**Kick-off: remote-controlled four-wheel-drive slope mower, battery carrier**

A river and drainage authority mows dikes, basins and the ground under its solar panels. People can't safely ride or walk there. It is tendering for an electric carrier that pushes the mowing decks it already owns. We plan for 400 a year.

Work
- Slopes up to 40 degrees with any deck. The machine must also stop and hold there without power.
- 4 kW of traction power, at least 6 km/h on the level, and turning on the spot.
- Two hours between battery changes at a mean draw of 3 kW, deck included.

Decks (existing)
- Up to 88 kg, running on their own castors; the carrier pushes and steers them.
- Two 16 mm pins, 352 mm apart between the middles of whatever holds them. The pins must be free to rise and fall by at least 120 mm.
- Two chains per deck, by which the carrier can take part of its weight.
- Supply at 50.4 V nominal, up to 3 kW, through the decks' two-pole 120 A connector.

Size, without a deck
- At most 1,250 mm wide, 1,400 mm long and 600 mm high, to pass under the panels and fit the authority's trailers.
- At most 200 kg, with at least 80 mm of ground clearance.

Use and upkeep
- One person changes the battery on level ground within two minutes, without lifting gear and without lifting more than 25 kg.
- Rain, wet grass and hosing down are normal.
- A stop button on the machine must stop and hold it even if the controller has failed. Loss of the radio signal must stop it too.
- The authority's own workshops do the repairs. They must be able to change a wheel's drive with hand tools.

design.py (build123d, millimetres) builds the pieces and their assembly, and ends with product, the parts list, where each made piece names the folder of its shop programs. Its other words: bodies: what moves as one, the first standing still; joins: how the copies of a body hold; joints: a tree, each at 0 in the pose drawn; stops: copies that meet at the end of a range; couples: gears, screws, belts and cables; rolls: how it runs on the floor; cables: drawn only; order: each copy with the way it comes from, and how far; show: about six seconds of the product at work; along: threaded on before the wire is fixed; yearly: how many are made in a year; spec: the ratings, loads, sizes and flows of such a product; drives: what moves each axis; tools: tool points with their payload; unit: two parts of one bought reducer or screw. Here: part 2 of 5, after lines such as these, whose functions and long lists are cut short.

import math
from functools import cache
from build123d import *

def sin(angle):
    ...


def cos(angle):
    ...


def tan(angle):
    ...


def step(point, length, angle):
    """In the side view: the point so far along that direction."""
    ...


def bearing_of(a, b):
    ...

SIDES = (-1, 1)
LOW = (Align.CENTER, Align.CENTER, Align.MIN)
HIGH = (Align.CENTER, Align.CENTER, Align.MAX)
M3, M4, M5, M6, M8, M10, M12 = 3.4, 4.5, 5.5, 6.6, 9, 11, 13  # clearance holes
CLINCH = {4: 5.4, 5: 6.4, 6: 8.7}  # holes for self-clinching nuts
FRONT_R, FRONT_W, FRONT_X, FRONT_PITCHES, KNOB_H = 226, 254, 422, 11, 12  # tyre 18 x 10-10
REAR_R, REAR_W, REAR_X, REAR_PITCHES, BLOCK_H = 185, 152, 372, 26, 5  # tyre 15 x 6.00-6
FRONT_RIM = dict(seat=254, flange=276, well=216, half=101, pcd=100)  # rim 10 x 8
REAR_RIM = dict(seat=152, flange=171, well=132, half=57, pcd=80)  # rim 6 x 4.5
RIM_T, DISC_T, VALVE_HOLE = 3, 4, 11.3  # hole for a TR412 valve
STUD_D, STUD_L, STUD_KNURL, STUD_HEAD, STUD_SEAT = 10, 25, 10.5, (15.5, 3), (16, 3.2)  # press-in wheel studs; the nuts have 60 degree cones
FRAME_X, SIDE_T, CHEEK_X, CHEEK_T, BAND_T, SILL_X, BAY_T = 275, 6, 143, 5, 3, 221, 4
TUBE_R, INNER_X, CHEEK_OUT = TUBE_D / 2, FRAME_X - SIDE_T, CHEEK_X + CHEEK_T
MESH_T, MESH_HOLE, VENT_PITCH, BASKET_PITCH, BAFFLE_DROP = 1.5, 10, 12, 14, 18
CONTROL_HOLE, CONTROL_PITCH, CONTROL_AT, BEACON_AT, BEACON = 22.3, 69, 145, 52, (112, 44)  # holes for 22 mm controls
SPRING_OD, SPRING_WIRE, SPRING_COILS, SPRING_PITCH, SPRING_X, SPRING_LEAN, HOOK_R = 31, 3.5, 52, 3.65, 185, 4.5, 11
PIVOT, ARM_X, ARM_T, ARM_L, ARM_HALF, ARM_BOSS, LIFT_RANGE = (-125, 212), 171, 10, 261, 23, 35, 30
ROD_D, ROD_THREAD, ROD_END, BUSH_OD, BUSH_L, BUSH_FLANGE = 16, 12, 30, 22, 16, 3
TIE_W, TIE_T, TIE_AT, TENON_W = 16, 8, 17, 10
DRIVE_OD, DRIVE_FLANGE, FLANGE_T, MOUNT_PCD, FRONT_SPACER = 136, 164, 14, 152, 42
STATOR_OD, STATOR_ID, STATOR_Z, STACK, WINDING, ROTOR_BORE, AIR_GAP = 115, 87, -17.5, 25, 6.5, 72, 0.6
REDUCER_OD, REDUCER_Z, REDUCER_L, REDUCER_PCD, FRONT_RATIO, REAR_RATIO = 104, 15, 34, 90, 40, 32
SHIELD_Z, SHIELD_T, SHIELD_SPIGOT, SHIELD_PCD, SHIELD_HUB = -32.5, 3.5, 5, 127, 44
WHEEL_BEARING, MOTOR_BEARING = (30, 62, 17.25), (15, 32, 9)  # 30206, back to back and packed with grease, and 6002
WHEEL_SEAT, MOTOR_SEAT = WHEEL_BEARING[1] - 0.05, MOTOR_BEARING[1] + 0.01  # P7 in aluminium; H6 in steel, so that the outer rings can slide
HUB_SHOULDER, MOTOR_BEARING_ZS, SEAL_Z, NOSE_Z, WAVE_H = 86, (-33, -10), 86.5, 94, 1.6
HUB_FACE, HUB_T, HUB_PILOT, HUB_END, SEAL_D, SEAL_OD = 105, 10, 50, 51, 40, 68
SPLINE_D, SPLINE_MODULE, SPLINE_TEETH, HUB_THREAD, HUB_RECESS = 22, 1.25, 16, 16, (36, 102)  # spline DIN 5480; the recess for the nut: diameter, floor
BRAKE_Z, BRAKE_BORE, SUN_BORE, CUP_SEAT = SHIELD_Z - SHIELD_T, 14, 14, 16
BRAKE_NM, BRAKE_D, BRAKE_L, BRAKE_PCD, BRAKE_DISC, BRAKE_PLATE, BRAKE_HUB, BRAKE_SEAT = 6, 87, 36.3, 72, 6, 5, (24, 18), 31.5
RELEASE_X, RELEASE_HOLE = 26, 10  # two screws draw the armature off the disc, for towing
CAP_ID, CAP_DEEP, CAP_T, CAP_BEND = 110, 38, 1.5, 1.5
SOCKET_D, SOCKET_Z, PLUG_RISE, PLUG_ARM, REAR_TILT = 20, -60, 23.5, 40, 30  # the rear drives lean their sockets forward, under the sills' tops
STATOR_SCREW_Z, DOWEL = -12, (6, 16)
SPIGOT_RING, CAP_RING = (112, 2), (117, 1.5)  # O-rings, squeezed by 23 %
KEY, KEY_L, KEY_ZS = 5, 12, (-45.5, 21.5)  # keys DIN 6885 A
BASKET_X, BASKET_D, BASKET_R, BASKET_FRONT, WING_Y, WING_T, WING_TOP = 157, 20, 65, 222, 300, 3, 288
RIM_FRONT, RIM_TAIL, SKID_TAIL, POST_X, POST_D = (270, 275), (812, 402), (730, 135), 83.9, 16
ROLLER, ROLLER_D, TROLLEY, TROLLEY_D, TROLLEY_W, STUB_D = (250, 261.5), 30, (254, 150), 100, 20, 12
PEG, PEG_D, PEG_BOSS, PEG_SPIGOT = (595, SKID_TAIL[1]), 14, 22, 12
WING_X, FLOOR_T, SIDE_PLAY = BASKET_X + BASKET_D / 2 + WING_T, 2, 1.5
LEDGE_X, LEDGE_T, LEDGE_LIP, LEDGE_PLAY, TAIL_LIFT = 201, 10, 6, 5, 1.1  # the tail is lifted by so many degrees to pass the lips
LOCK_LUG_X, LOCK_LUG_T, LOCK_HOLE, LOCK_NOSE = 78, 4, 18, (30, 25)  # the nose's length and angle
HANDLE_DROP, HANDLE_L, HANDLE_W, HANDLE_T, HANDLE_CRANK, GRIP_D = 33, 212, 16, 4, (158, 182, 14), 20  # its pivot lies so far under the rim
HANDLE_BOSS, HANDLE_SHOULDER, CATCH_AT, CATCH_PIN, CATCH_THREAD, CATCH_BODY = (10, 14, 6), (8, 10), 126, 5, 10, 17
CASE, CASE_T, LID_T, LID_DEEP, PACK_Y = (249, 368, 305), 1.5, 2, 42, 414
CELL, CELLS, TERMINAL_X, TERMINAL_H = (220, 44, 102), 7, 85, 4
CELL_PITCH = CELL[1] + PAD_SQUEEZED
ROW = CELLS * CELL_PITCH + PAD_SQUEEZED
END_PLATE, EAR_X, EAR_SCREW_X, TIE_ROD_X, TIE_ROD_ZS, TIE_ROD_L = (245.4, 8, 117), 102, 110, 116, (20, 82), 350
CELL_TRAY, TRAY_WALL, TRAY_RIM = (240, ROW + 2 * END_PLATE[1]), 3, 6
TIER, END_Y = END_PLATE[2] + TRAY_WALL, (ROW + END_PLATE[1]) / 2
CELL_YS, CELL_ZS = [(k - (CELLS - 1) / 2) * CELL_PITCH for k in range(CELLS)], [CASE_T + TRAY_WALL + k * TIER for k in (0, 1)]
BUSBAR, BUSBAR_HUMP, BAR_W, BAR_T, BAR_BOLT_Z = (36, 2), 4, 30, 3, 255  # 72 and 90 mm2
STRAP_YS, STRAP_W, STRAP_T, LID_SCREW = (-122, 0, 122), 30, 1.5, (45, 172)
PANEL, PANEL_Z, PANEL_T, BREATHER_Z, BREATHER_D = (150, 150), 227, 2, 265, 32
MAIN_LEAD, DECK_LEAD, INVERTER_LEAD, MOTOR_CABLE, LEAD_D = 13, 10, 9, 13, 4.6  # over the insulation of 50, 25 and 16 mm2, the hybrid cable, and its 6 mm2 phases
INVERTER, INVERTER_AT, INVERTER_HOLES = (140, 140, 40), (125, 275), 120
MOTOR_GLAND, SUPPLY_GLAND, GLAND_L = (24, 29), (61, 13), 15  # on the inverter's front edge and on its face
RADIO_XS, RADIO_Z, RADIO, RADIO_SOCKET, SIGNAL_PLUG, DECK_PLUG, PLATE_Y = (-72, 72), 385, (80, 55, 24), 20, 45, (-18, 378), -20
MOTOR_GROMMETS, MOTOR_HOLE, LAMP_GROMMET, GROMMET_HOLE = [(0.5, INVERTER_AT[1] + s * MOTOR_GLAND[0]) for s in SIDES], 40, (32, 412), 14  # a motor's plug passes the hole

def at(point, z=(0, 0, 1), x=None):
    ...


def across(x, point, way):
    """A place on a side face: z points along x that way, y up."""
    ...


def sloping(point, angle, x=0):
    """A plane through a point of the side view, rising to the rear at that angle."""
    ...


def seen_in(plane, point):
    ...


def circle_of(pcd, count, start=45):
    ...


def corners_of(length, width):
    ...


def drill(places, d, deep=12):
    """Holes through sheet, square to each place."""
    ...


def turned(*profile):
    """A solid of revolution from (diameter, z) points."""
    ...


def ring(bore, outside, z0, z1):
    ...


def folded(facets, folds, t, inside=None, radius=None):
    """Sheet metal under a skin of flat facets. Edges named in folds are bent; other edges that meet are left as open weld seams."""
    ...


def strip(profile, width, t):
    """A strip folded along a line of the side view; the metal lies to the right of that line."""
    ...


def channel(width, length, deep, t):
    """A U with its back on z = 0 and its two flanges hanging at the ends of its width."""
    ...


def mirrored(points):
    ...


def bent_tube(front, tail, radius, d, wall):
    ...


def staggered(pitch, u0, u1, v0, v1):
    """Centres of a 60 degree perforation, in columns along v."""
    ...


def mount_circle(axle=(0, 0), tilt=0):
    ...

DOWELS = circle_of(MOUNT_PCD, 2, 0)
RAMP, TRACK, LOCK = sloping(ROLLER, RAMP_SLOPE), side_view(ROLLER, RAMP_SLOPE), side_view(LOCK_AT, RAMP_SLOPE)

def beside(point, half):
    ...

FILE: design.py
@cache
def make_tie_bar():
    with BuildPart() as bar:
        with BuildSketch():
            Rectangle(2 * ARM_X, TIE_W)
            Rectangle(2 * (ARM_X + ARM_T - 1), TENON_W)
        extrude(amount=TIE_T / 2, both=True)
    return bar.part


def rod_end():
    """One end of the pivot rod, from the shoulder outward."""
    tip = ARM_X + ROD_END - 0.2
    return [(ROD_D - 0.05, ARM_X - 1), (ROD_D - 1.6, ARM_X - 0.2), (ROD_THREAD, ARM_X - 0.2), (ROD_THREAD, tip - 1.2), (ROD_THREAD - 2.4, tip), (0, tip)]


@cache
def make_pivot_rod():
    return turned(*[(d, -z) for d, z in rod_end()[::-1]], *rod_end())


PIVOT_SPACER, PIVOT_SLEEVE = ARM_X - CHEEK_OUT - BUSH_FLANGE - 0.6, (ROD_D + 0.5, 22)


@cache
def make_pivot_spacer():
    return ring(*PIVOT_SLEEVE, 0, PIVOT_SPACER)


SPRING_R = (SPRING_OD - SPRING_WIRE) / 2
SPRING_NECK, SPRING_KINK, SPRING_SHANK, EYE_SWEEP, HOOK_SWEEP = 6, 87, 15, 265, 205


def spring_moves(sweep_):
    """The wire from the top of the coil outward, as (turn about the wire, bend, radius or feed)."""
    return [(90, SPRING_KINK, SPRING_NECK), (0, 0, SPRING_SHANK), (-66, sweep_, HOOK_R), (0, 0, 7)]


def spring_hook(sweep_):
    """Edges of the hook that follows the coil's end on z = 0, and the middle and axis of its eye."""
    point, heading, toward, edges = Vector(SPRING_R, 0, 0), Vector(0, 1, 0), Vector(-1, 0, 0), []
    for turn, bend, size in spring_moves(sweep_):
        toward = toward.rotate(Axis((0, 0, 0), heading), turn)
        if bend:
            eye = Axis(point + toward * size, heading.cross(toward))
            edges.append(Edge.make_three_point_arc(point, *[eye.position + (point - eye.position).rotate(Axis((0, 0, 0), eye.direction), a) for a in (bend / 2, bend)]))
            heading, toward = (v.rotate(Axis((0, 0, 0), eye.direction), bend) for v in (heading, toward))
        else:
            edges.append(Edge.make_line(point, point + heading * size))
        point = edges[-1] @ 1
    return edges, eye


@cache
def make_lift_spring():
    """Close-wound: an eye for the cross bolt above, a hook for the implement's chain below."""
    length = SPRING_COILS * SPRING_PITCH
    with BuildPart() as spring:
        for place, sweep_ in ((Pos(), EYE_SWEEP), (Location((0, 0, -length), (180, 0, 0)), HOOK_SWEEP)):
            wire = place * Wire(spring_hook(sweep_)[0])
            with BuildSketch(Plane(wire @ 0, z_dir=wire % 0)):
                Circle(SPRING_WIRE / 2)
            sweep(path=wire)
        with BuildLine(mode=Mode.PRIVATE):
            coil = Helix(SPRING_PITCH, length + SPRING_PITCH / 60, SPRING_R, (0, 0, -length - SPRING_PITCH / 120)).rotate(Axis.Z, -3)
        with BuildSketch(Plane(coil @ 0, z_dir=coil % 0)):
            Circle(SPRING_PITCH / 2 - 0.02)  # the turns all but touch
        sweep(path=coil, is_frenet=True, clean=False)
    return spring.part


# ---------------------------------------------------------------- Wheel drive
WHEEL_CLIP = (HUB_SHOULDER - WHEEL_BEARING[2] - 2, HUB_SHOULDER - WHEEL_BEARING[2])  # between the backs of the two cups
REDUCER_SEAT = REDUCER_Z + REDUCER_L
HOUSING_OUTSIDE = [(DRIVE_OD - 2, SHIELD_Z), (DRIVE_OD, SHIELD_Z + 1), (DRIVE_OD, 0), (DRIVE_FLANGE - 2, 0), (DRIVE_FLANGE, 1), (DRIVE_FLANGE, FLANGE_T - 1), (DRIVE_FLANGE - 2, FLANGE_T),
                   (126, FLANGE_T), (118, 26), (116, 62), (80, 78), (78, NOSE_Z - 1), (76, NOSE_Z)]
HOUSING_INSIDE = [(STATOR_OD + 1.4, SHIELD_Z), (STATOR_OD + 0.05, SHIELD_Z + 1.2), (STATOR_OD + 0.05, STATOR_Z + STACK), (112, STATOR_Z + STACK), (112, REDUCER_Z), (REDUCER_OD + 1.6, REDUCER_Z), (REDUCER_OD + 0.05, REDUCER_Z + 1),
                  (REDUCER_OD + 0.05, REDUCER_SEAT), (WHEEL_BEARING[1] + 2, REDUCER_SEAT), (WHEEL_SEAT, REDUCER_SEAT + 1), (WHEEL_SEAT, SEAL_Z - 0.8), (WHEEL_SEAT + 1.6, SEAL_Z), (SEAL_OD, SEAL_Z), (SEAL_OD, NOSE_Z - 0.8), (SEAL_OD + 1.6, NOSE_Z)]
HOUSING_CLIP = (65, WHEEL_CLIP[0] - 0.075, WHEEL_CLIP[1] + 0.075)  # groove DIN 472 for 62
SHIELD_SCREWS, REDUCER_SCREWS = circle_of(SHIELD_PCD, 4), circle_of(REDUCER_PCD, 8)
HOUSING_TAPS = [(4, SHIELD_SCREWS, SHIELD_Z, 12), (6, REDUCER_SCREWS, REDUCER_SEAT, 14)]  # thread, places, mouth, depth of the drill
STATOR_SCREWS = [at((*p, STATOR_SCREW_Z), (*p, 0)) for p in circle_of(STATOR_OD + 20, 4, 0)[2:]]  # two set screws hold the stator, which slides out for service on its heat-conducting paste


@cache
def make_drive_housing():
    with BuildPart() as housing:
        add(turned(*HOUSING_OUTSIDE, *HOUSING_INSIDE[::-1]))
        add(ring(0, *HOUSING_CLIP), mode=Mode.SUBTRACT)
        for d, points, z, deep in HOUSING_TAPS:
            with Locations(*[(*p, z) for p in points]):
                Cylinder(d / 2, deep, align=LOW, mode=Mode.SUBTRACT)
        drill(mount_circle(), M6, 3 * FLANGE_T)
        drill(STATOR_SCREWS, 6, 24)
    return housing.part


SPACER_OUTSIDE = [(DRIVE_FLANGE - 2, 0), (DRIVE_FLANGE, 1), (DRIVE_FLANGE, FRONT_SPACER - 1), (DRIVE_FLANGE - 2, FRONT_SPACER)]
SPACER_INSIDE = [(DRIVE_OD + 2, 0), (DRIVE_OD + 0.3, 1), (DRIVE_OD + 0.3, FRONT_SPACER - 1), (DRIVE_OD + 2, FRONT_SPACER)]


@cache
def make_axle_spacer():
    with BuildPart() as spacer:
        add(turned(*SPACER_OUTSIDE, *SPACER_INSIDE[::-1]))
        drill(mount_circle(), M6, 3 * FRONT_SPACER)
        drill(DOWELS, DOWEL[0], 2 * (DOWEL[1] - SIDE_T + 2))
    return spacer.part


CONE_W = 16
CONE_SEAT = WHEEL_CLIP[0] - WHEEL_BEARING[2]  # the hub's nut clamps both cones and their matched spacer against the carrier's shoulder
HUB_SEAT, HUB_TOP, SPLINE_BORE = WHEEL_BEARING[0] + 0.02, HUB_FACE + 10, SPLINE_D - 2 * SPLINE_MODULE  # m6


def spline(play=0):
    pitch, tip, root = 360 / SPLINE_TEETH, SPLINE_D / 2 - play, SPLINE_BORE / 2 + 0.1 - 2 * play
    return [step((0, 0), r, pitch * (k + share)) for k in range(SPLINE_TEETH) for r, share in ((root, -0.33), (tip, -0.14), (tip, 0.14), (root, 0.33))]


def hub_outline(pcd):
    seat, shoulder, back, rim = HUB_SEAT, HUB_SHOULDER, HUB_FACE - HUB_T, pcd + 24
    return [(seat - 1.4, HUB_END), (seat, HUB_END + 0.7), (seat, shoulder), (SEAL_D - 1.4, shoulder), (SEAL_D, shoulder + 1.9), (SEAL_D, back), (rim - 2, back),
            (rim, back + 1), (rim, HUB_FACE - 1), (rim - 2, HUB_FACE), (HUB_PILOT, HUB_FACE), (HUB_PILOT, HUB_TOP - 1), (HUB_PILOT - 2, HUB_TOP)]


HUB_INSIDE = [(SPLINE_BORE, HUB_END), (SPLINE_BORE, HUB_RECESS[1]), HUB_RECESS, (HUB_RECESS[0], HUB_TOP - 0.5), (HUB_RECESS[0] + 1, HUB_TOP)]


def hub(pcd):
    with BuildPart() as part:
        add(turned(*hub_outline(pcd), *HUB_INSIDE[::-1]))
        with BuildSketch(Plane.XY.offset(HUB_END)):
            Polygon(*spline(), align=None)
        extrude(amount=HUB_RECESS[1] - HUB_END, mode=Mode.SUBTRACT)
        drill([(*p, HUB_FACE) for p in circle_of(pcd, 4)], STUD_KNURL, 3 * HUB_T)
        drill([(*p, HUB_FACE - HUB_T) for p in circle_of(pcd, 4)], STUD_SEAT[0], 2 * STUD_SEAT[1])
    return part.part


@cache
def make_front_hub():
    return hub(FRONT_RIM["pcd"])


@cache
def make_rear_hub():
    return hub(REAR_RIM["pcd"])


SHIELD_END, SPIGOT_END = MOTOR_BEARING_ZS[1] + MOTOR_BEARING[2], SHIELD_Z + SHIELD_SPIGOT
SHIELD_CLIPS = [(33.7, z, z + 1.5) for z in (MOTOR_BEARING_ZS[0] + MOTOR_BEARING[2], MOTOR_BEARING_ZS[1] - WAVE_H - 1.5)]  # grooves DIN 472 for 32, but 1.5 wide for 1.3
SHIELD_OUTSIDE = [(DRIVE_OD - 1.2, BRAKE_Z), (DRIVE_OD - 0.2, BRAKE_Z + 0.5), (DRIVE_OD - 0.2, SHIELD_Z), (STATOR_OD, SHIELD_Z), (STATOR_OD, SPIGOT_END - 0.3), (STATOR_OD - 0.6, SPIGOT_END), (SHIELD_HUB + 4, SPIGOT_END),
                  (SHIELD_HUB, SPIGOT_END + 2), (SHIELD_HUB, SHIELD_END - 0.5), (SHIELD_HUB - 1, SHIELD_END)]
SHIELD_INSIDE = [(MOTOR_BEARING[1] + 1, BRAKE_Z), (MOTOR_SEAT, BRAKE_Z + 0.5), (MOTOR_SEAT, SHIELD_END - 0.5), (MOTOR_BEARING[1] + 1, SHIELD_END)]
SPIGOT_GROOVE, CAP_GROOVE = (SPIGOT_RING[0], SHIELD_Z + 1.2, SHIELD_Z + 3.9), (sum(CAP_RING), 2, 1.15)  # the face groove: middle diameter, width, depth
LEAD_HOLE, LEADS = 5.5, [step((0, 0), 49.5, 90 - 9 * (k - 1.5)) for k in range(4)]  # the sensors' lead and three phases
BRAKE_SCREWS, RELEASE_SCREWS = circle_of(BRAKE_PCD, 3, 270), beside((0, 0), RELEASE_X)


@cache
def make_end_shield():
    with BuildPart() as shield:
        add(turned(*SHIELD_OUTSIDE, *SHIELD_INSIDE[::-1]))
        for groove in SHIELD_CLIPS:
            add(ring(0, *groove), mode=Mode.SUBTRACT)
        add(ring(SPIGOT_GROOVE[0], STATOR_OD + 1, *SPIGOT_GROOVE[1:]), mode=Mode.SUBTRACT)
        add(ring(CAP_GROOVE[0] - CAP_GROOVE[1], CAP_GROOVE[0] + CAP_GROOVE[1], BRAKE_Z, BRAKE_Z + CAP_GROOVE[2]), mode=Mode.SUBTRACT)
        for d, points in ((M4, SHIELD_SCREWS), (4, BRAKE_SCREWS), (LEAD_HOLE, LEADS)):
            drill([(*p, SHIELD_Z) for p in points], d, 20)
    return shield.part


COLLAR_Z, CUP_TOP = SHIELD_END + 4, STATOR_Z + STACK + 4.5
SHAFT_ENDS = (BRAKE_Z - 19, REDUCER_Z + 14)
SHAFT_CLIP = (14.3, MOTOR_BEARING_ZS[0] - 1.1, MOTOR_BEARING_ZS[0])  # groove DIN 471 for 15
SHAFT_OUTSIDE = [(BRAKE_BORE - 1, SHAFT_ENDS[0]), (BRAKE_BORE - 0.02, SHAFT_ENDS[0] + 0.5), (BRAKE_BORE - 0.02, BRAKE_Z), (MOTOR_BEARING[0] + 0.01, BRAKE_Z + 0.3), (MOTOR_BEARING[0] + 0.01, SHIELD_END), (20, SHIELD_END), (20, COLLAR_Z),
                 (CUP_SEAT + 0.04, COLLAR_Z), (CUP_SEAT + 0.04, CUP_TOP), (SUN_BORE - 0.02, CUP_TOP + 2), (SUN_BORE - 0.02, SHAFT_ENDS[1] - 0.5), (SUN_BORE - 1, SHAFT_ENDS[1])]
SHAFT_RELIEF = (MOTOR_BEARING[0] - 0.4, MOTOR_BEARING_ZS[0] + MOTOR_BEARING[2] + 0.5, MOTOR_BEARING_ZS[1] - 0.5)
KEYSEAT = 3


@cache
def make_motor_shaft():
    with BuildPart() as shaft:
        add(turned((0, SHAFT_ENDS[0]), *SHAFT_OUTSIDE, (0, SHAFT_ENDS[1])))
        for d, *span in (SHAFT_CLIP, SHAFT_RELIEF):
            add(ring(d, 20, *span), mode=Mode.SUBTRACT)
        with BuildSketch(Plane.XZ.offset(KEYSEAT - BRAKE_BORE / 2)):
            with Locations(*[(0, z) for z in KEY_ZS]):
                SlotOverall(KEY_L, KEY, rotation=90)
        extrude(amount=-KEY, mode=Mode.SUBTRACT)
    return shaft.part


CUP_OUTSIDE = [(ROTOR_BORE - 1.2, STATOR_Z - 2), (ROTOR_BORE - 0.03, STATOR_Z - 1.4), (ROTOR_BORE - 0.03, STATOR_Z + STACK + 2), (78, STATOR_Z + STACK + 2), (78, CUP_TOP)]
CUP_INSIDE = [(64, STATOR_Z - 2), (64, COLLAR_Z), (CUP_SEAT + 1, COLLAR_Z), (CUP_SEAT, COLLAR_Z + 0.5), (CUP_SEAT, CUP_TOP)]


@cache
def make_rotor_cup():
    return turned(*CUP_OUTSIDE, *CUP_INSIDE[::-1])


CAP_Z, CAP_R = BRAKE_Z - CAP_DEEP, CAP_ID / 2 + CAP_T


@cache
def make_brake_cover():
    """Spun cup; z rises from the inside of its bottom to its flange."""
    with BuildPart() as cover:
        with BuildSketch(Plane.XZ):
            with BuildLine():
                FilletPolyline((0, -CAP_T / 2), (CAP_R - CAP_T / 2, -CAP_T / 2), (CAP_R - CAP_T / 2, CAP_DEEP - CAP_T / 2), (DRIVE_OD / 2 - 0.2, CAP_DEEP - CAP_T / 2), radius=CAP_BEND + CAP_T / 2)
            trace(line_width=CAP_T)
        revolve(axis=Axis.Z)
        drill([(*p, CAP_DEEP) for p in SHIELD_SCREWS], M4, 6)
        drill(RELEASE_SCREWS, RELEASE_HOLE)
        drill([at((0, CAP_R, SOCKET_Z - CAP_Z), (0, 1, 0))], SOCKET_D + 0.5)
    return cover.part


@cache
def make_drive_socket():
    """Its sealing saddle lies on the cover, whose axis runs along y."""
    with BuildPart() as socket:
        with Locations((0, 0, -2)):
            Cylinder(12, 4.5, align=LOW)
        with Locations((0, 0, -CAP_R)):
            Cylinder(CAP_R, 30, rotation=(90, 0, 0), mode=Mode.SUBTRACT)
        add(turned((0, -12), (SOCKET_D, -12), (SOCKET_D, 9.4), (SOCKET_D - 1.2, 10), (17, 10), (17, 5), (0, 5)))
    return socket.part


@cache
def make_drive_plug():
    """Angled: its cable leaves along x."""
    with BuildPart() as plug:
        add(turned((0, 10), (SOCKET_D, 10), (SOCKET_D, 3), (23, 3), (23, 12.5), (20, 13), (20, PLUG_RISE + 8), (16, PLUG_RISE + 10), (0, PLUG_RISE + 10)))
        with Locations(at((0, 0, PLUG_RISE), (1, 0, 0))):
            add(turned((0, 0), (18, 0), (18, PLUG_ARM - 14), (20, PLUG_ARM - 14), (20, PLUG_ARM - 3), (16, PLUG_ARM), (0, PLUG_ARM)))
    return plug.part


@cache
def make_release_plug():
    return turned((0, -CAP_T - 1.2), (RELEASE_HOLE + 4, -CAP_T - 1.2), (RELEASE_HOLE + 4, -CAP_T), (RELEASE_HOLE + 0.9, -CAP_T), (RELEASE_HOLE + 0.9, 0), (RELEASE_HOLE + 2.5, 0), (RELEASE_HOLE, 1.2), (0, 1.2))


@cache
def make_stator():
    with BuildPart() as stack:
        add(ring(STATOR_ID, STATOR_OD, 0, STACK))
        with PolarLocations(STATOR_ID / 2, 24):
            Box(2.4, 1.2, STACK, align=LOW, mode=Mode.SUBTRACT)
    return stack.part


@cache
def make_windings():
    inner, outer = STATOR_ID + 2.6, STATOR_OD - 5.6
    with BuildPart() as coils:
        for z, way in ((0, -1), (STACK, 1)):
            add(turned(*[(d, z + way * h) for d, h in ((inner, 0), (outer, 0), (outer, WINDING - 2), (outer - 4, WINDING), (inner + 4, WINDING), (inner, WINDING - 2))]))
    return coils.part


@cache
def make_hall_board():
    with BuildPart() as board:
        with BuildSketch():
            Circle(STATOR_OD / 2 - 3)
            Circle(STATOR_ID / 2 + 0.4, mode=Mode.SUBTRACT)
            with Locations((-7.5, 0)):
                Rectangle(STATOR_OD, STATOR_OD, align=(Align.MIN, Align.CENTER), mode=Mode.SUBTRACT)
        extrude(amount=-1.2)
        with PolarLocations(STATOR_ID / 2 + 0.75, 3, 162, 54):
            Box(0.7, 2.8, WINDING - 0.2, align=LOW)
    return board.part


@cache
def make_magnet_ring():
    with BuildPart() as rotor:
        add(ring(ROTOR_BORE, STATOR_ID - 2 * AIR_GAP, -2, STACK + 2))
        with Locations((0, 0, -2)), PolarLocations(STATOR_ID / 2 - AIR_GAP, 28):
            Box(7, 0.5, STACK + 4, align=LOW, mode=Mode.SUBTRACT)
    return rotor.part


def keyed_bore(d, length):
    Cylinder(d / 2, length, align=LOW, mode=Mode.SUBTRACT)
    Box(KEY, d / 2 + 2.3, length, align=(Align.CENTER, Align.MIN, Align.MIN), mode=Mode.SUBTRACT)


@cache
def make_reducer_ring():
    with BuildPart() as gear:
        add(turned((80, 0), (REDUCER_OD - 1, 0), (REDUCER_OD, 0.5), (REDUCER_OD, REDUCER_L - 1), (REDUCER_OD - 2, REDUCER_L), (80, REDUCER_L)))
        with Locations(*REDUCER_SCREWS):
            Cylinder(M6 / 2, REDUCER_L, align=LOW, mode=Mode.SUBTRACT)
            Cylinder(5.5, 8, align=LOW, mode=Mode.SUBTRACT)
    return gear.part


CARRIER_SPLINE, CARRIER_END = (HUB_END + 1 - REDUCER_Z, HUB_RECESS[1] - 3 - REDUCER_Z), HUB_RECESS[1] + 18.5 - REDUCER_Z


@cache
def make_reducer_carrier():
    shoulder, (first, last), neck = CONE_SEAT - REDUCER_Z, CARRIER_SPLINE, SPLINE_BORE - 0.6
    with BuildPart() as carrier:
        add(turned((25, 1), (78, 1), (78, REDUCER_L - 5.5), (42, REDUCER_L - 5.5), (42, shoulder), (neck, shoulder), (neck, last), (HUB_THREAD, last), (HUB_THREAD, CARRIER_END - 1), (HUB_THREAD - 2, CARRIER_END), (0, CARRIER_END), (0, 15), (25, 15)))
        with BuildSketch(Plane.XY.offset(first)):
            Polygon(*spline(0.08), align=None)
        extrude(amount=last - first)
    return carrier.part


@cache
def make_reducer_sun():
    with BuildPart() as sun:
        Cylinder(12, 14.5, align=LOW)
        keyed_bore(SUN_BORE, 14.5)
    return sun.part


@cache
def make_brake_body():
    face = BRAKE_DISC + BRAKE_PLATE + 0.2
    with BuildPart() as body:
        add(turned((BRAKE_HUB[0] + 1, face), (BRAKE_D, face), (BRAKE_D, BRAKE_L - 0.9), (BRAKE_D - 1.8, BRAKE_L), (BRAKE_HUB[0] + 1, BRAKE_L)))
        with Locations(*BRAKE_SCREWS):
            Cylinder(4, BRAKE_L, align=LOW)
        drill(BRAKE_SCREWS + RELEASE_SCREWS, 4.3, 2 * BRAKE_L)
        drill([(*p, BRAKE_L) for p in BRAKE_SCREWS + RELEASE_SCREWS], 8, 2 * (BRAKE_L - BRAKE_SEAT))
    return body.part


@cache
def make_brake_plate():
    """The armature with its two release screws, whose heads stand 0.5 clear of the body until they are tightened."""
    with BuildPart() as plate:
        add(ring(BRAKE_HUB[0] + 1, BRAKE_D - 1, BRAKE_DISC, BRAKE_DISC + BRAKE_PLATE))
        drill(BRAKE_SCREWS, 8.4, BRAKE_L)
        with Locations(*[(*p, BRAKE_SEAT + 0.5) for p in RELEASE_SCREWS]):
            add(cap_screw(4, 25))
    return plate.part


@cache
def make_brake_disc():
    with BuildPart() as disc:
        Cylinder(BRAKE_PCD / 2 - 5, BRAKE_DISC, align=LOW)
        Cylinder(BRAKE_HUB[0] / 2, BRAKE_HUB[1], align=LOW)
        keyed_bore(BRAKE_BORE, BRAKE_HUB[1])
    return disc.part


@cache
def make_wave_washer():
    bore, outside, t = 26.4, 31.6, 0.4
    with BuildPart() as washer_:
        with BuildSketch(Plane.XZ):
            with BuildLine():
                Spline(*[(x, WAVE_H / 2 + (WAVE_H - t + 0.2) / 2 * cos(18 * x)) for x in range(-20, 21, 2)])
            trace(line_width=t)
        extrude(amount=outside, both=True)
        add(ring(bore, outside, -1, WAVE_H + 1), mode=Mode.INTERSECT)
    return washer_.part


@cache
def make_key():
    with BuildPart() as key:
        with BuildSketch():
            SlotOverall(KEY_L, KEY)
        extrude(amount=KEY)
    return key.part


@cache
def make_motor_bearing(outer):
    """The outer ring with its seals, or the inner ring with the balls, which locate the outer one."""
    bore, outside, width = MOTOR_BEARING
    race, ball = bore + 0.32 * (outside - bore), 4.76
    with BuildPart() as bearing:
        add(ring(race, outside, 0, width) if outer else ring(bore, race, 0, width))
        with Locations((0, 0, width / 2)):
            Torus((bore + outside) / 4, ball / 2 + 0.05 * outer, mode=Mode.SUBTRACT if outer else Mode.ADD)
    return bearing.part


def raceway(z, play=0):
    """Of the taper roller bearing, whose cup has its back on z = 0."""
    return 49.5 + 2 * z * tan(13.9) - play, z


@cache
def make_wheel_bearing_cup():
    return turned(raceway(0), (WHEEL_BEARING[1] - 2, 0), (WHEEL_BEARING[1], 1), (WHEEL_BEARING[1], 14), raceway(14))


@cache
def make_wheel_bearing_cone():
    bore, _, back = WHEEL_BEARING
    return turned((bore, back - CONE_W), (40, back - CONE_W), raceway(2.4, 0.06), raceway(13.2, 0.06), (46, 14.6), (46, back), (bore + 2, back), (bore, back - 1))


@cache
def o_ring(bore, cord):
    return Torus((bore + cord) / 2, cord / 2)


@cache
def circlip(bore, outside, t):
    with BuildPart() as clip:
        add(ring(bore, outside, 0, t))
        Box(outside, 3, t, align=(Align.MIN, Align.CENTER, Align.MIN), mode=Mode.SUBTRACT)
    return clip.part


@cache
def make_hub_seal():
    return turned((SEAL_OD, 0), (SEAL_OD, 6.4), (SEAL_OD - 1.5, 7), (43, 7), (SEAL_D, 6.6), (SEAL_D, 6.2), (43, 5), (SEAL_D, 2), (43.4, 0.4), (45, 0.8), (44.4, 5), (SEAL_OD - 6, 5), (SEAL_OD - 6, 0))


@cache
def grommet(hole, bore, wall, tight=0):
    """A sealing grommet is larger in its groove than the hole."""
    return turned((bore, -2), (hole, -2), (hole + 2, 0), (hole + tight, 0), (hole + tight, wall), (hole + 4, wall), (hole + 4, wall + 2), (bore, wall + 2))

@cache
def make_split_grommet():
    """Slit on one side, so that it goes round a cable whose plug has passed the hole."""
    wide, middle = MOTOR_CABLE + 5, CHEEK_T / 2
    with BuildPart() as ring_:
        add(grommet(MOTOR_HOLE, MOTOR_CABLE, CHEEK_T))
        add(turned((0, -2), (wide, -2), (MOTOR_CABLE, middle), (wide, CHEEK_T + 2), (0, CHEEK_T + 2)), mode=Mode.SUBTRACT)
        Box(MOTOR_HOLE, 0.2, 4 * CHEEK_T, align=(Align.MIN, Align.CENTER, Align.CENTER), mode=Mode.SUBTRACT)
    return ring_.part


# ---------------------------------------------------------------- Wheels; z runs outward from the tyre's middle
def tyre_section(corners, bead):
    """Half a section as (radius, z, round) from the crown to the rim's flange, closed over the bead, and its mirror image."""
    points = [corner[:2] for corner in corners] + bead
    with BuildSketch(Plane.XZ) as section:
        Polygon(*points, *[(r, -z) for r, z in points[::-1]], align=None)
        for r, z, size in corners[:-1]:
            fillet([v for v in section.vertices() if math.dist((v.X, abs(v.Y)), (r, z)) < 0.01], size)
    return section.sketch


def carcass(corners, rim, wall):
    seat, half = 0.979 * rim["seat"] / 2, rim["half"] - RIM_T  # the bead is stretched onto its seat
    hollow = [(r - wall * (k < 2), z - wall * (k > 0), size - wall) for k, (r, z, size) in enumerate(corners)]
    with BuildPart() as tyre:
        revolve(tyre_section(corners, [(rim["flange"] / 2 + 0.2, half), (seat, half)]), axis=Axis.Z)
        revolve(tyre_section(hollow, [(seat + 5, half - 12), (seat - 2, half - 12)]), axis=Axis.Z, mode=Mode.SUBTRACT)
    return tyre.part


def tread_plane(radius, z, lean, turn=0):
    """Touches the tread there: x across the tyre, y round it."""
    return Plane(Rot(0, 0, turn) * at((radius, 0, z), (cos(lean), 0, sin(lean)), (-sin(lean), 0, cos(lean))))


def treaded(body, blocks, pitches):
    with BuildPart() as tyre:
        add(body)
        with PolarLocations(0, pitches):
            add(blocks, clean=False)
    return tyre.part


def band_along(line, width):
    return [(x, y - width / 2) for x, y in line] + [(x, y + width / 2) for x, y in line[::-1]]


def knob(plane, line, width):
    """A knob that follows a crooked line, with a sipe along it."""
    def longer(by):
        return [(line[0][0] - by, line[0][1]), *line[1:-1], (line[-1][0] + by, line[-1][1])]

    with BuildPart() as lug:
        with BuildSketch(Plane.XY.offset(-KNOB_H - 4)):
            Polygon(*band_along(longer(2.5), width + 5), align=None)
        extrude(amount=KNOB_H + 4, taper=9)
        with BuildSketch():
            Polygon(*band_along(longer(4), 2.5), align=None)
        extrude(amount=-5, mode=Mode.SUBTRACT)
    return plane.location * lug.part


@cache
def make_front_tyre():
    crown, half, pitch = FRONT_R - KNOB_H, FRONT_W / 2, 360 / FRONT_PITCHES
    shape = [(crown, 42, 300), (crown - 12, half - 12, 30), (crown - 50, half - 6, 38), (FRONT_RIM["flange"] / 2 + 3, FRONT_RIM["half"] + 3, 0)]
    knobs = [knob(tread_plane(FRONT_R - 0.5, 0, 0, pitch / 2), [(-17, 0), (17, 0)], 28), knob(tread_plane(FRONT_R, 0, 0), [(-38, 14), (-25, 1), (25, -1), (38, -14)], 21)]
    for s in SIDES:
        rows = [(FRONT_R - 4.5, 69, 9, 0.22, [(-22, 0), (12, 0), (22, -8)], 22), (FRONT_R - 3, 56, 7, -0.28, [(-14, -7), (-6, 0), (9, 0)], 22), (FRONT_R - 7.5, 86, 12, -0.28, [(-11, 0), (2, 0), (14, -10)], 22),
                (FRONT_R - 22, half - 13, 50, -0.05, [(-13, 7), (-2, -3), (13, -5)], 20), (FRONT_R - 22, half - 13, 50, -0.55, [(-13, 7), (-2, -3), (13, -5)], 20)]
        knobs += [knob(tread_plane(r, s * z, s * lean, s * phase * pitch), [(s * x, s * y) for x, y in line[::s]], width) for r, z, lean, phase, line, width in rows]
    knobs[1] &= Cylinder(FRONT_R, FRONT_W)
    return treaded(carcass(shape, FRONT_RIM, 8) + ring(2 * crown - 4, 2 * crown + 2, -1, 1), knobs, FRONT_PITCHES)  # with the mould's seam


@cache
def make_rear_tyre():
    crown, half, pitch, block, groove = REAR_R - BLOCK_H, REAR_W / 2, 180 / REAR_PITCHES, 31, 4
    shape = [(crown, 20, 150), (crown - 9, half - 11, 14), (crown - 50, half + 3, 70), (REAR_RIM["flange"] / 2 + 3, REAR_RIM["half"] + 3, 0)]
    blocks, end = [], (block - groove) / 2
    for k in range(-4, 5):  # chevron blocks in staggered rows
        z, (drop, lean), dip = k * block / 2, ((0, 0), (1.6, 5), (3.2, 11), (6, 12), (9.5, 14))[abs(k)], 2.5 if k % 2 else -2.5
        line = [(-end, dip), (0, -dip), (end, dip)][k == -4:3 - (k == 4)]  # half blocks at the shoulders
        with BuildPart() as one:
            with BuildSketch(tread_plane(REAR_R - drop, z, math.copysign(lean, k), k % 2 * pitch)):
                Polygon(*band_along(line, 16.5 - 0.3 * abs(k)), align=None)
            extrude(amount=-BLOCK_H - 4)
        blocks.append(one.part if k else one.part & Cylinder(REAR_R, REAR_W))
    return treaded(carcass(shape, REAR_RIM, 9), blocks, REAR_PITCHES)


NUT_CONE = 15


def rim(seat, flange, well, half, pcd, face):
    """A steel drop-centre rim; its disc begins at z = face."""
    shelf, drop = half - 31, half - 31 - (seat - well) / 2.6
    outside = [(flange, half), (flange, half - RIM_T), (seat, half - RIM_T), (seat, shelf), (well, drop)]
    inside = [(well - 2 * RIM_T, drop + 1), (seat - 2 * RIM_T, shelf + 1), (seat - 2 * RIM_T, half)]
    with BuildPart() as wheel:
        with BuildSketch(Plane.XZ) as section:
            half_section = [(d / 2, z) for d, z in inside + outside]
            Polygon(*half_section, *[(r, -z) for r, z in half_section[::-1]], align=None)
            fillet([v for v in section.vertices() if any(math.dist((v.X, abs(v.Y)), (d / 2, z)) < 0.01 for d, z in inside + outside[3:])], 4)
        revolve(axis=Axis.Z)
        add(turned((HUB_PILOT + 0.3, face), (well - RIM_T, face), (well - RIM_T, face + DISC_T + 5), (well - 2 * RIM_T, face + DISC_T + 5), (well - 2 * RIM_T - 5, face + DISC_T), (HUB_PILOT + 0.3, face + DISC_T)))
        with Locations(*[(*p, face + DISC_T) for p in circle_of(pcd, 4)]):
            CounterSinkHole(M10 / 2, NUT_CONE / 2, DISC_T, 60)
        drill([valve_place(seat, half)], VALVE_HOLE, 10)
    return wheel.part


FRONT_FACE, REAR_FACE = FRAME_X + FRONT_SPACER + HUB_FACE - FRONT_X, FRAME_X + HUB_FACE - REAR_X


@cache
def make_front_rim():
    return rim(**FRONT_RIM, face=FRONT_FACE)


@cache
def make_rear_rim():
    return rim(**REAR_RIM, face=REAR_FACE)


@cache
def make_valve():
    return turned((0, -3), (13, -3), (13, 0), (VALVE_HOLE, 0), (VALVE_HOLE, 4), (7, 13), (7, 15), (9, 15), (9, 26), (0, 26))


def valve_place(seat, half, **_):
    """Behind the bead, pointing to the axle."""
    return at((seat / 2, 0, half - 22.5), (-1, 0, 0))


@cache
def make_wheel_stud():
    (head, high), knurl, end = STUD_HEAD, HUB_T - STUD_SEAT[1] - 0.5, STUD_L
    return turned((0, -high), (head, -high), (head, 0), (STUD_KNURL + 0.08, 0), (STUD_KNURL + 0.08, knurl), (STUD_D, knurl + 0.4), (STUD_D, end - 1), (STUD_D - 2, end), (0, end))


@cache
def make_wheel_nut():
    """Its cone meets the rim's face on z = 0."""
    with BuildPart() as nut:
        with Locations((0, 0, 1.5)):
            add(hexagon(17, 16.5, STUD_D))
        add(turned((STUD_D, -2.6), (NUT_CONE - 5.2 * tan(30), -2.6), (NUT_CONE + 3 * tan(30), 1.5), (STUD_D, 1.5)))
    return nut.part


@cache
def make_hub_nut():
    with BuildPart() as nut:
        add(hexagon(24, 16, HUB_THREAD))
        add(turned((HUB_THREAD, 0), (34.5, 0), (34.5, 2.4), (23, 4.5), (HUB_THREAD, 4.5)))
    return nut.part


@cache
def make_hub_cap():
    return turned((0, 12), (HUB_PILOT - 3, 12), (HUB_PILOT - 1.2, 10), (HUB_PILOT - 1.2, 0), (HUB_PILOT + 4, 0), (HUB_PILOT + 4, 11), (HUB_PILOT - 2, 14), (0, 14))


# ---------------------------------------------------------------- Cartridge
RIM_SLOPE = bearing_of(RIM_FRONT, RIM_TAIL)
TAIL_LEAN = bearing_of(SKID_TAIL, RIM_TAIL)
FLOOR_Z = SKID_TAIL[1] + FLOOR_T / 2
BASKET_TAIL = sloping(SKID_TAIL, TAIL_LEAN)
POST_L = math.dist(SKID_TAIL, RIM_TAIL) - BASKET_D


@cache
def make_basket_rim():
    return bent_tube((BASKET_X, *RIM_FRONT), (BASKET_X, *RIM_TAIL), BASKET_R + 4, BASKET_D, 1.5)


@cache
def make_basket_skid():
    with BuildPart() as skid:
        add(bent_tube((BASKET_X, RIM_FRONT[0], SKID_TAIL[1]), (BASKET_X, *SKID_TAIL), BASKET_R + 2, BASKET_D, 1.5))
        drill([across(s * BASKET_X, PEG, s) for s in SIDES], PEG_SPIGOT + 0.1, 2 * BASKET_D)
    return skid.part


@cache
def make_tube_plug():
    return turned((0, -12), (BASKET_D - 4, -12), (BASKET_D - 2.6, -10), (BASKET_D - 2.6, 0), (BASKET_D - 0.4, 0), (BASKET_D - 0.4, 2), (BASKET_D - 4, 3), (0, 3))


HANDLE_Z = POST_L + BASKET_D / 2 - HANDLE_DROP  # up the post
HANDLE_PIVOT, HANDLE_X = step(RIM_TAIL, -HANDLE_DROP, TAIL_LEAN), POST_X - POST_D / 2 - HANDLE_BOSS[2] - 0.15
HANDLE_SWING = round(180 - math.degrees(math.asin((HANDLE_W + BASKET_D) / 2 / HANDLE_DROP)), 1)  # until its arms bear under the rim
POST_HOLES = [(HANDLE_BOSS[0] + 0.1, HANDLE_Z), (CATCH_PIN + 0.5, HANDLE_Z - CATCH_AT)]


@cache
def make_basket_post():
    with BuildPart() as post:
        add(ring(POST_D - 3, POST_D, 0, POST_L))
        for d, z in POST_HOLES:
            drill([across(0, (0, z), 1)], d, 2 * POST_D)
    return post.part


BOSS_FACE = POST_D / 2 + HANDLE_BOSS[2]
BOSS_FLOOR = BOSS_FACE + HANDLE_T + 0.3 - HANDLE_SHOULDER[1]
BOSS_OUTSIDE = [(HANDLE_BOSS[0] - 1, -6), (HANDLE_BOSS[0], -5.5), (HANDLE_BOSS[0], POST_D / 2), (HANDLE_BOSS[1], POST_D / 2), (HANDLE_BOSS[1], BOSS_FACE)]


@cache
def make_handle_boss():
    """Welded through the post; z runs inward from the post's axis. The screw's shoulder lies in its counterbore."""
    return turned((6, -6), *BOSS_OUTSIDE, (HANDLE_SHOULDER[0] + 0.1, BOSS_FACE), (HANDLE_SHOULDER[0] + 0.1, BOSS_FLOOR), (6, BOSS_FLOOR))


@cache
def make_handle_arm():
    """From its pivot along y, cranked inward to the grip."""
    first, second, crank = HANDLE_CRANK
    with BuildPart() as arm:
        add(strip([(0, 0), (first, 0), (second, -crank), (HANDLE_L, -crank)], HANDLE_W, HANDLE_T))
        for d, y, z in ((HANDLE_W, 0, 0), (GRIP_D, HANDLE_L, -crank)):
            with Locations((0, y, z)):
                Cylinder(d / 2, HANDLE_T, align=HIGH)
        drill([(0, 0)], HANDLE_SHOULDER[0] + 0.2)
        drill([(0, CATCH_AT)], CATCH_THREAD)
    return arm.part


GRIP_X = HANDLE_X - HANDLE_T - HANDLE_CRANK[2]


@cache
def make_handle_grip():
    return ring(GRIP_D - 3, GRIP_D, -GRIP_X, GRIP_X)


# The perforated side in the flat: u runs from its front end round the corner, v up along the corner's axis
SIDE_PLANE = Plane((BASKET_X, *step(SKID_TAIL, BASKET_R, TAIL_LEAN + 90)), x_dir=(0, sin(TAIL_LEAN), -cos(TAIL_LEAN)), z_dir=(1, 0, 0))
SIDE_ARC = math.pi / 2 * BASKET_R


def side_point(u, v):
    turn = math.degrees(max(u, 0) / BASKET_R)
    return SIDE_PLANE.from_local_coords((min(u, 0) + BASKET_R * sin(turn), v, BASKET_R * (cos(turn) - 1)))


def side_margins(point):
    """How far a point lies inside the side's lower, upper and front edge."""
    return point.Z - SKID_TAIL[1] - BASKET_D / 2, -sloping(RIM_FRONT, RIM_SLOPE).to_local_coords(point).Z - BASKET_D / 2, point.Y - WING_Y + 10


SIDE_HOLES = [(u + SIDE_ARC - MESH_HOLE, v) for u, v in staggered(BASKET_PITCH, -600, 0, -200, 320)]
SIDE_HOLES = [hole for hole in SIDE_HOLES if min(side_margins(side_point(*hole))) > MESH_HOLE / 2 + 3]


@cache
def basket_side(side):
    with BuildPart() as blank:
        with BuildSketch(Plane(SIDE_PLANE.origin - SIDE_PLANE.y_dir * 300, x_dir=SIDE_PLANE.x_dir, z_dir=SIDE_PLANE.y_dir)) as section:
            with Locations((-600, 0)):
                Rectangle(600 + BASKET_R, BASKET_R, align=(Align.MIN, Align.MIN))
            fillet(section.vertices().sort_by_distance((BASKET_R, 0))[0], BASKET_R - 0.01)
        extrude(amount=700)
        split(bisect_by=Plane.XY.offset(SKID_TAIL[1] + BASKET_D / 2 + 0.1))
        split(bisect_by=sloping(RIM_FRONT, RIM_SLOPE).offset(-BASKET_D / 2 - 0.1), keep=Keep.BOTTOM)
        split(bisect_by=Plane.XZ.offset(10 - WING_Y), keep=Keep.BOTTOM)
    outside = [f for f in blank.faces() if f.normal_at().X > 0.5 and f.area > 1000]
    normals = [Plane(side_point(u, v), z_dir=(side_point(u + 0.01, v) - side_point(u - 0.01, v)).cross(SIDE_PLANE.y_dir)) for u, v in SIDE_HOLES]
    with BuildPart() as sheet:
        thicken(outside, amount=MESH_T / 2, both=True)
        add([Solid.make_cylinder(MESH_HOLE / 2, 6, plane.offset(-3)) for plane in normals], mode=Mode.SUBTRACT, clean=False)
        if side < 0:
            mirror(about=Plane.YZ, mode=Mode.REPLACE)
    return sheet.part


def make_left_basket_side():
    return basket_side(-1)


def make_right_basket_side():
    return basket_side(1)


BASKET_BOTTOM = SKID_TAIL[1] - BASKET_D / 2


@cache
def make_basket_front():
    with BuildPart() as front:
        with Locations(at((0, BASKET_FRONT, (WING_TOP + BASKET_BOTTOM) / 2), (0, -1, 0), (1, 0, 0))):
            add(channel(2 * WING_X, WING_TOP - BASKET_BOTTOM, WING_Y - BASKET_FRONT, WING_T))
        drill([across(s * WING_X, p, s) for s in SIDES for p in (ROLLER, TROLLEY)], STUB_D + 0.2)
    return front.part


LID_Z = LID_T + 0.2  # of the case over the basket's floor
PACK = Pos(0, PACK_Y, FLOOR_Z + LID_Z)


@cache
def make_basket_floor():
    half, rear = BASKET_X - BASKET_D / 2, SKID_TAIL[0] - BASKET_D / 2
    with BuildPart() as floor:
        with BuildSketch() as blank:
            with Locations((0, BASKET_FRONT + WING_T)):
                Rectangle(2 * half - 0.2, rear - 0.1 - BASKET_FRONT - WING_T, align=(Align.CENTER, Align.MIN))
            fillet(blank.vertices().group_by(Axis.Y)[-1], BASKET_R + 2 - BASKET_D / 2)
            with Locations(*[(s * (CASE[0] + STRAP_T) / 2, PACK_Y + y) for s in SIDES for y in STRAP_YS]):
                RectangleRounded(6, STRAP_W + 6, 2.5, mode=Mode.SUBTRACT)
            with Locations(*[(a * LID_SCREW[0], PACK_Y + b * LID_SCREW[1]) for a in SIDES for b in SIDES]):  # the screw heads under the pack locate it
                Circle(4.5, mode=Mode.SUBTRACT)
        extrude(amount=-FLOOR_T)
    return floor.part


@cache
def make_tail_plate():
    with BuildPart() as plate:
        with Locations(Rot(0, 0, 90)):
            add(channel(90, 2 * POST_X + 8, 18, 2))
    return plate.part


@cache
def make_lock_lug():
    """About its hole. As the cartridge goes in, the bent nose pushes the lock's pin back; the hole leaves it 3 of play all round."""
    (a, b), (nose, angle), front, low, top = seen_in(LOCK, RIM_TAIL), LOCK_NOSE, -18, -26, 16
    flat = [(*p, 0) for p in ((front, top), (front, low), (12, low), (a - 9, b - 6), (a, b), (a - 3, b + 9), (30, top))]
    with BuildPart() as lug:
        add(folded({"flat": flat, "nose": [*flat[:2], *[(front - nose * cos(angle), edge, nose * sin(angle)) for edge in (low, top)]]}, [("flat", "nose")], LOCK_LUG_T, (0, 0, 50)))
        drill([(0, 0)], LOCK_HOLE)
        drill([(a, b)], BASKET_D + 0.2)
    return lug.part


STUB_COLLAR = 1.5
STUB_WASHER = STUB_COLLAR + TROLLEY_W + 0.3
STUB_CLIP = (11.5, STUB_WASHER + 1, STUB_WASHER + 2.1)  # groove DIN 471 for 12
STUB_OUTSIDE = [(STUB_D - 1, -WING_T - 1), (STUB_D, -WING_T - 0.5), (STUB_D, 0), (18, 0), (18, STUB_COLLAR), (STUB_D - 0.05, STUB_COLLAR), (STUB_D - 0.05, STUB_CLIP[2] + 1.2), (STUB_D - 1, STUB_CLIP[2] + 1.7)]


@cache
def make_stub_axle():
    with BuildPart() as stub:
        add(turned((0, STUB_OUTSIDE[0][1]), *STUB_OUTSIDE, (0, STUB_OUTSIDE[-1][1])))
        add(ring(STUB_CLIP[0], 20, *STUB_CLIP[1:]), mode=Mode.SUBTRACT)
    return stub.part


PEG_L, PEG_NECK = LEDGE_X + LEDGE_T + SIDE_PLAY - BASKET_X, LEDGE_X - SIDE_PLAY - BASKET_X  # from the skid's axis; the cone centres the tail between the ledges
PEG_OUTSIDE = [(PEG_SPIGOT - 1, 1 - BASKET_D / 2), (PEG_SPIGOT, 1.5 - BASKET_D / 2), (PEG_SPIGOT, BASKET_D / 2), (PEG_BOSS, BASKET_D / 2), (PEG_BOSS, PEG_NECK - 3), (PEG_D, PEG_NECK), (PEG_D, PEG_L - 0.5), (PEG_D - 1, PEG_L)]
ROLLER_OUTSIDE = [(ROLLER_D - 2, 0), (ROLLER_D, 1), (ROLLER_D, TROLLEY_W - 1), (ROLLER_D - 2, TROLLEY_W)]
ROLLER_BORE = STUB_D + 0.1


@cache
def make_peg():
    return turned((0, PEG_OUTSIDE[0][1]), *PEG_OUTSIDE, (0, PEG_L))


@cache
def make_roller():
    return turned((ROLLER_BORE, 0), *ROLLER_OUTSIDE, (ROLLER_BORE, TROLLEY_W))


@cache
def make_trolley_wheel():
    side = [(ROLLER_BORE, 0), (26, 0), (28, 4), (60, 4), (62, 0), (TROLLEY_D - 12, 0), (TROLLEY_D - 3, 3), (TROLLEY_D, 7)]
    return turned(*side, *[(d, TROLLEY_W - z) for d, z in side[::-1]])


LID_SCREWS = [at((a * LID_SCREW[0], b * LID_SCREW[1], z), (0, 0, way)) for b in SIDES for a in SIDES for z, way in ((-LID_Z, -1), (CASE[2] + LID_Z, 1))]
MODULE_SCREWS = [across(a * (CASE[0] / 2 + LID_Z), (b * END_Y, z + CELL[2] / 2), a) for a in SIDES for z in CELL_ZS for b in SIDES]  # through cover and case into the end plates


@cache
def make_case_half():
    x, y, h = CASE[0] / 2, CASE[1] / 2 - LID_T, CASE[2]
    line = [(0, 0), (x, 0), (x, h), (0, h)]
    facets = {k: [(a[0], -y, a[1]), (b[0], -y, b[1]), (b[0], y, b[1]), (a[0], y, a[1])] for k, (a, b) in enumerate(zip(line, line[1:]))}
    with BuildPart() as half:
        add(folded(facets, [(1, 0), (1, 2)], CASE_T, (0, 0, h / 2), radius=2.5))
        drill(LID_SCREWS, 3.3)
        drill(MODULE_SCREWS, M4)
    return half.part


PANEL_SCREWS = corners_of(PANEL[0] - 14, PANEL[1] - 14)
PANEL_FACE = at((0, CASE[1] / 2 + LID_T, PANEL_Z), (0, 1, 0), (-1, 0, 0))


def pack_cover():
    """The cover at the case's rear end."""
    x, y, low, top = CASE[0] / 2 + LID_Z, CASE[1] / 2 + LID_T, -LID_Z, CASE[2] + LID_Z
    face, rim = [(-x, y, low), (x, y, low), (x, y, top), (-x, y, top)], y - LID_DEEP
    side = [(x, y, low), (x, y, top), (x, rim, top), (x, rim, top - 25), (x, rim + 14, top - 70), (x, rim + 14, low + 70), (x, rim, low + 25), (x, rim, low)]
    facets = {"face": face, "right": side, "left": mirrored(side), **{z: [(-x, y, z), (x, y, z), (x, rim, z), (-x, rim, z)] for z in (low, top)}}
    with BuildPart() as cover:
        add(folded(facets, [("face", other) for other in facets if other != "face"], LID_T, (0, 0, top / 2)))
        drill(LID_SCREWS + MODULE_SCREWS, M4)
    return cover.part


@cache
def make_front_pack_cover():
    with BuildPart() as cover:
        add(pack_cover())
        drill([at((0, CASE[1] / 2, BREATHER_Z), (0, 1, 0))], BREATHER_D + 0.3)  # it blows toward the bulkhead, away from the operator
    return cover.part


@cache
def make_rear_pack_cover():
    with BuildPart() as cover:
        add(pack_cover())
        with Locations(PANEL_FACE):
            Box(PANEL[0] - 30, PANEL[1] - 16, 3 * LID_T, mode=Mode.SUBTRACT)
        drill([PANEL_FACE * Pos(*p) for p in PANEL_SCREWS], 3.3)
    return cover.part


SCREEN_AT, SCREEN, PANEL_BUTTONS, PACK_SOCKET = (-14, -26), (62, 46), [(-45, 36), (-15, 36)], (40, 36)
SCREEN_SCREWS = [(SCREEN_AT[0] + a, SCREEN_AT[1] + b) for a, b in corners_of(SCREEN[0] + 14, SCREEN[1] + 10)]
PACK_SOCKET_SCREWS = [(PACK_SOCKET[0] - 16 + k * 18, PACK_SOCKET[1]) for k in (0, 1)]
PACK_LEADS = [(11, PACK_SOCKET[1] - 12, MAIN_LEAD), (11, PACK_SOCKET[1] + 12, MAIN_LEAD), (48, PACK_SOCKET[1] - 14, 4)]  # minus, plus and the pilot contacts' lead, under the socket


@cache
def make_pack_panel():
    with BuildPart() as panel:
        with BuildSketch():
            RectangleRounded(*PANEL, 6)
            with Locations(SCREEN_AT):
                RectangleRounded(*SCREEN, 2, mode=Mode.SUBTRACT)
            for d, points in ((M4, PANEL_SCREWS), (M3, SCREEN_SCREWS), (CONTROL_HOLE, PANEL_BUTTONS), (CLINCH[4], PACK_SOCKET_SCREWS), *[(d + 4, [(x, y)]) for x, y, d in PACK_LEADS]):
                with Locations(*points):
                    Circle(d / 2, mode=Mode.SUBTRACT)
        extrude(amount=PANEL_T)
    return panel.part


BMS, BMS_AT, SHELF_T = (90, 160, 22), (-20, 10), 2
PARTITION = Pos(0, 0, CELL_ZS[1] + END_PLATE[2])
BMS_SCREWS, EAR_SCREWS = [(BMS_AT[0] + a, BMS_AT[1] + b) for a, b in corners_of(BMS[0] - 14, BMS[1] - 14)], corners_of(2 * EAR_SCREW_X, 2 * END_Y)


@cache
def make_partition():
    """A shelf on the upper end plates: it keeps the cells from the manager, and is notched for terminal bars and leads."""
    with BuildPart() as shelf:
        with Locations(Rot(180, 0, 0)):
            add(channel(END_PLATE[0], CELL_TRAY[1] + 6, 18, SHELF_T))
        drill(BMS_SCREWS + EAR_SCREWS, M4)
        with BuildSketch():
            with GridLocations(0, CELL_TRAY[1], 1, 2):
                RectangleRounded(2 * EAR_X, 116, 8)
        extrude(amount=SHELF_T, mode=Mode.SUBTRACT)
    return shelf.part


TIE_ROD_HOLES = [(s * TIE_ROD_X, z) for s in SIDES for z in TIE_ROD_ZS]
END_PLATE_TAPS = [*[at((s * END_PLATE[0] / 2, CELL[2] / 2, 0), (s, 0, 0)) for s in SIDES], *[at((s * EAR_SCREW_X, END_PLATE[2], 0), (0, 1, 0)) for s in SIDES]]
END_PLATE_TAP = 16


@cache
def make_end_plate():
    """Four rods draw two of them onto a row of cells; their ears carry what lies above."""
    wide, thick, high = END_PLATE
    with BuildPart() as plate:
        with BuildSketch():
            Rectangle(wide, high, align=(Align.CENTER, Align.MIN))
            with Locations((0, high)):
                RectangleRounded(2 * EAR_X, 2 * (high - CELL[2]), 3, mode=Mode.SUBTRACT)
            with Locations(*TIE_ROD_HOLES):
                Circle(M5 / 2, mode=Mode.SUBTRACT)
        extrude(amount=thick / 2, both=True)
        drill(END_PLATE_TAPS, 4, 2 * END_PLATE_TAP)
    return plate.part


@cache
def make_cell_tray():
    """An insulating frame under a row; its two rims line the cells up and stop on the end plates. Walls have one degree of draft."""
    with BuildPart() as tray:
        with BuildSketch():
            RectangleRounded(*CELL_TRAY, 3)
            RectangleRounded(CELL[0] - 30, ROW - 30, 10, mode=Mode.SUBTRACT)
        extrude(amount=TRAY_WALL)
        with BuildSketch(Plane.XY.offset(TRAY_WALL)):
            with GridLocations(CELL[0] + 3.2, 0, 2, 1):
                Rectangle(2.2, ROW - 0.4)
        extrude(amount=TRAY_RIM, taper=1)
        fillet([e for e in tray.edges().filter_by(Axis.Y) if abs(e.center().Z - TRAY_WALL) < 0.01 and CELL[0] / 2 + 2 < abs(e.center().X) < CELL[0] / 2 + 4], 1)
    return tray.part


@cache
def make_cell():
    with BuildPart() as cell:
        Box(*CELL, align=LOW)
        fillet(cell.edges().filter_by(Axis.Z), 3)
        with Locations(*[(s * TERMINAL_X, 0, CELL[2]) for s in SIDES]):
            Cylinder(9, TERMINAL_H, align=LOW)
    return cell.part


@cache
def make_busbar():
    """Its hump gives when the cells swell."""
    (wide, t), end = BUSBAR, CELL_PITCH / 2 + 13
    half = [(5, t + BUSBAR_HUMP), (11, t), (end, t)]
    with BuildPart() as bar:
        add(strip([(-y, z) for y, z in half[::-1]] + half, wide, t))
        drill([(0, s * CELL_PITCH / 2) for s in SIDES], 6)
    return bar.part


BAR_REACH = CELL_TRAY[1] / 2 - CELL_YS[-1]


def terminal_bar(tier):
    """Welded on an end cell's terminal; it rises behind the end plates to a bolt over the partition."""
    reach, bolt = BAR_REACH + BAR_T * (1 - tier), BAR_BOLT_Z - CELL_ZS[tier] - CELL[2] - TERMINAL_H
    with BuildPart() as bar:
        add(strip([(-13, BAR_T), (reach, BAR_T), (reach, bolt + 13)], BAR_W, BAR_T))
        drill([(0, 0)], 6)
        drill([at((0, reach, bolt), (0, 1, 0))], M8)
    return bar.part


@cache
def make_long_terminal_bar():
    return terminal_bar(0)


@cache
def make_short_terminal_bar():
    return terminal_bar(1)


@cache
def make_strap():
    top = CASE[2] + LID_Z + FLOOR_T
    with BuildPart() as strap:
        with BuildSketch(Plane.XZ):
            with Locations((0, top / 2)):
                Rectangle(CASE[0] + 2 * STRAP_T, top + 2 * STRAP_T)
        extrude(amount=STRAP_W / 2, both=True)
        fillet(strap.edges().filter_by(Axis.Y).group_by(Axis.Z)[-1], 4 + STRAP_T)
        with BuildSketch(Plane.XZ) as inside:
            with Locations((0, top / 2)):
                Rectangle(CASE[0], top)
            fillet(inside.vertices().group_by(Axis.Y)[-1], 4)
        extrude(amount=STRAP_W / 2, both=True, mode=Mode.SUBTRACT)
    return strap.part


# ---------------------------------------------------------------- Bought units
def tapped(d, points, z0, z1, pitch=None):
    return [{"male": False, "d": d, "pitch": pitch or {3: 0.5, 4: 0.7, 5: 0.8, 6: 1}.get(d, 1.5), "from": [*p, z0], "to": [*p, z1]} for p in points]


def threaded(d, points, z0, z1, pitch=None):
    return [dict(thread, male=True) for thread in tapped(d, points, z0, z1, pitch)]


@cache
def casing(size, d, points, deep=8):
    """A sealed box on z = 0 with tapped holes in its base."""
    with BuildPart() as box:
        Box(*size, align=LOW)
        fillet(box.edges().filter_by(Axis.Z), 3)
        chamfer(box.edges().group_by(Axis.Z)[-1], 1)
        with Locations(*points):
            Cylinder(d / 2, deep, align=LOW, mode=Mode.SUBTRACT)
    return box.part


INVERTER_SCREWS, RADIO_SCREWS = tuple(corners_of(INVERTER_HOLES, INVERTER_HOLES)), tuple(beside((0, 0), 28))
BMS_HOLES, SCREEN_HOLES = tuple(corners_of(BMS[0] - 14, BMS[1] - 14)), tuple(corners_of(SCREEN[0] + 14, SCREEN[1] + 10))


SIGNAL_THREAD, LUG_L, LUG_PALM, LUG_RISE = (12, 8), 40, 4, 7
INVERTER_SOCKET = at((INVERTER[0] / 2, 0, INVERTER[2] / 2), (1, 0, 0))
MOTOR_GLANDS = [at((INVERTER[0] / 2, s * MOTOR_GLAND[0], MOTOR_GLAND[1]), (1, 0, 0)) for s in SIDES]
SUPPLY_GLANDS = [Pos(SUPPLY_GLAND[0], s * SUPPLY_GLAND[1], INVERTER[2]) for s in SIDES]
STOP_GLAND = Pos(RADIO_SOCKET, -12, RADIO[2])  # on the radio receiver, for the lead of its stop relays
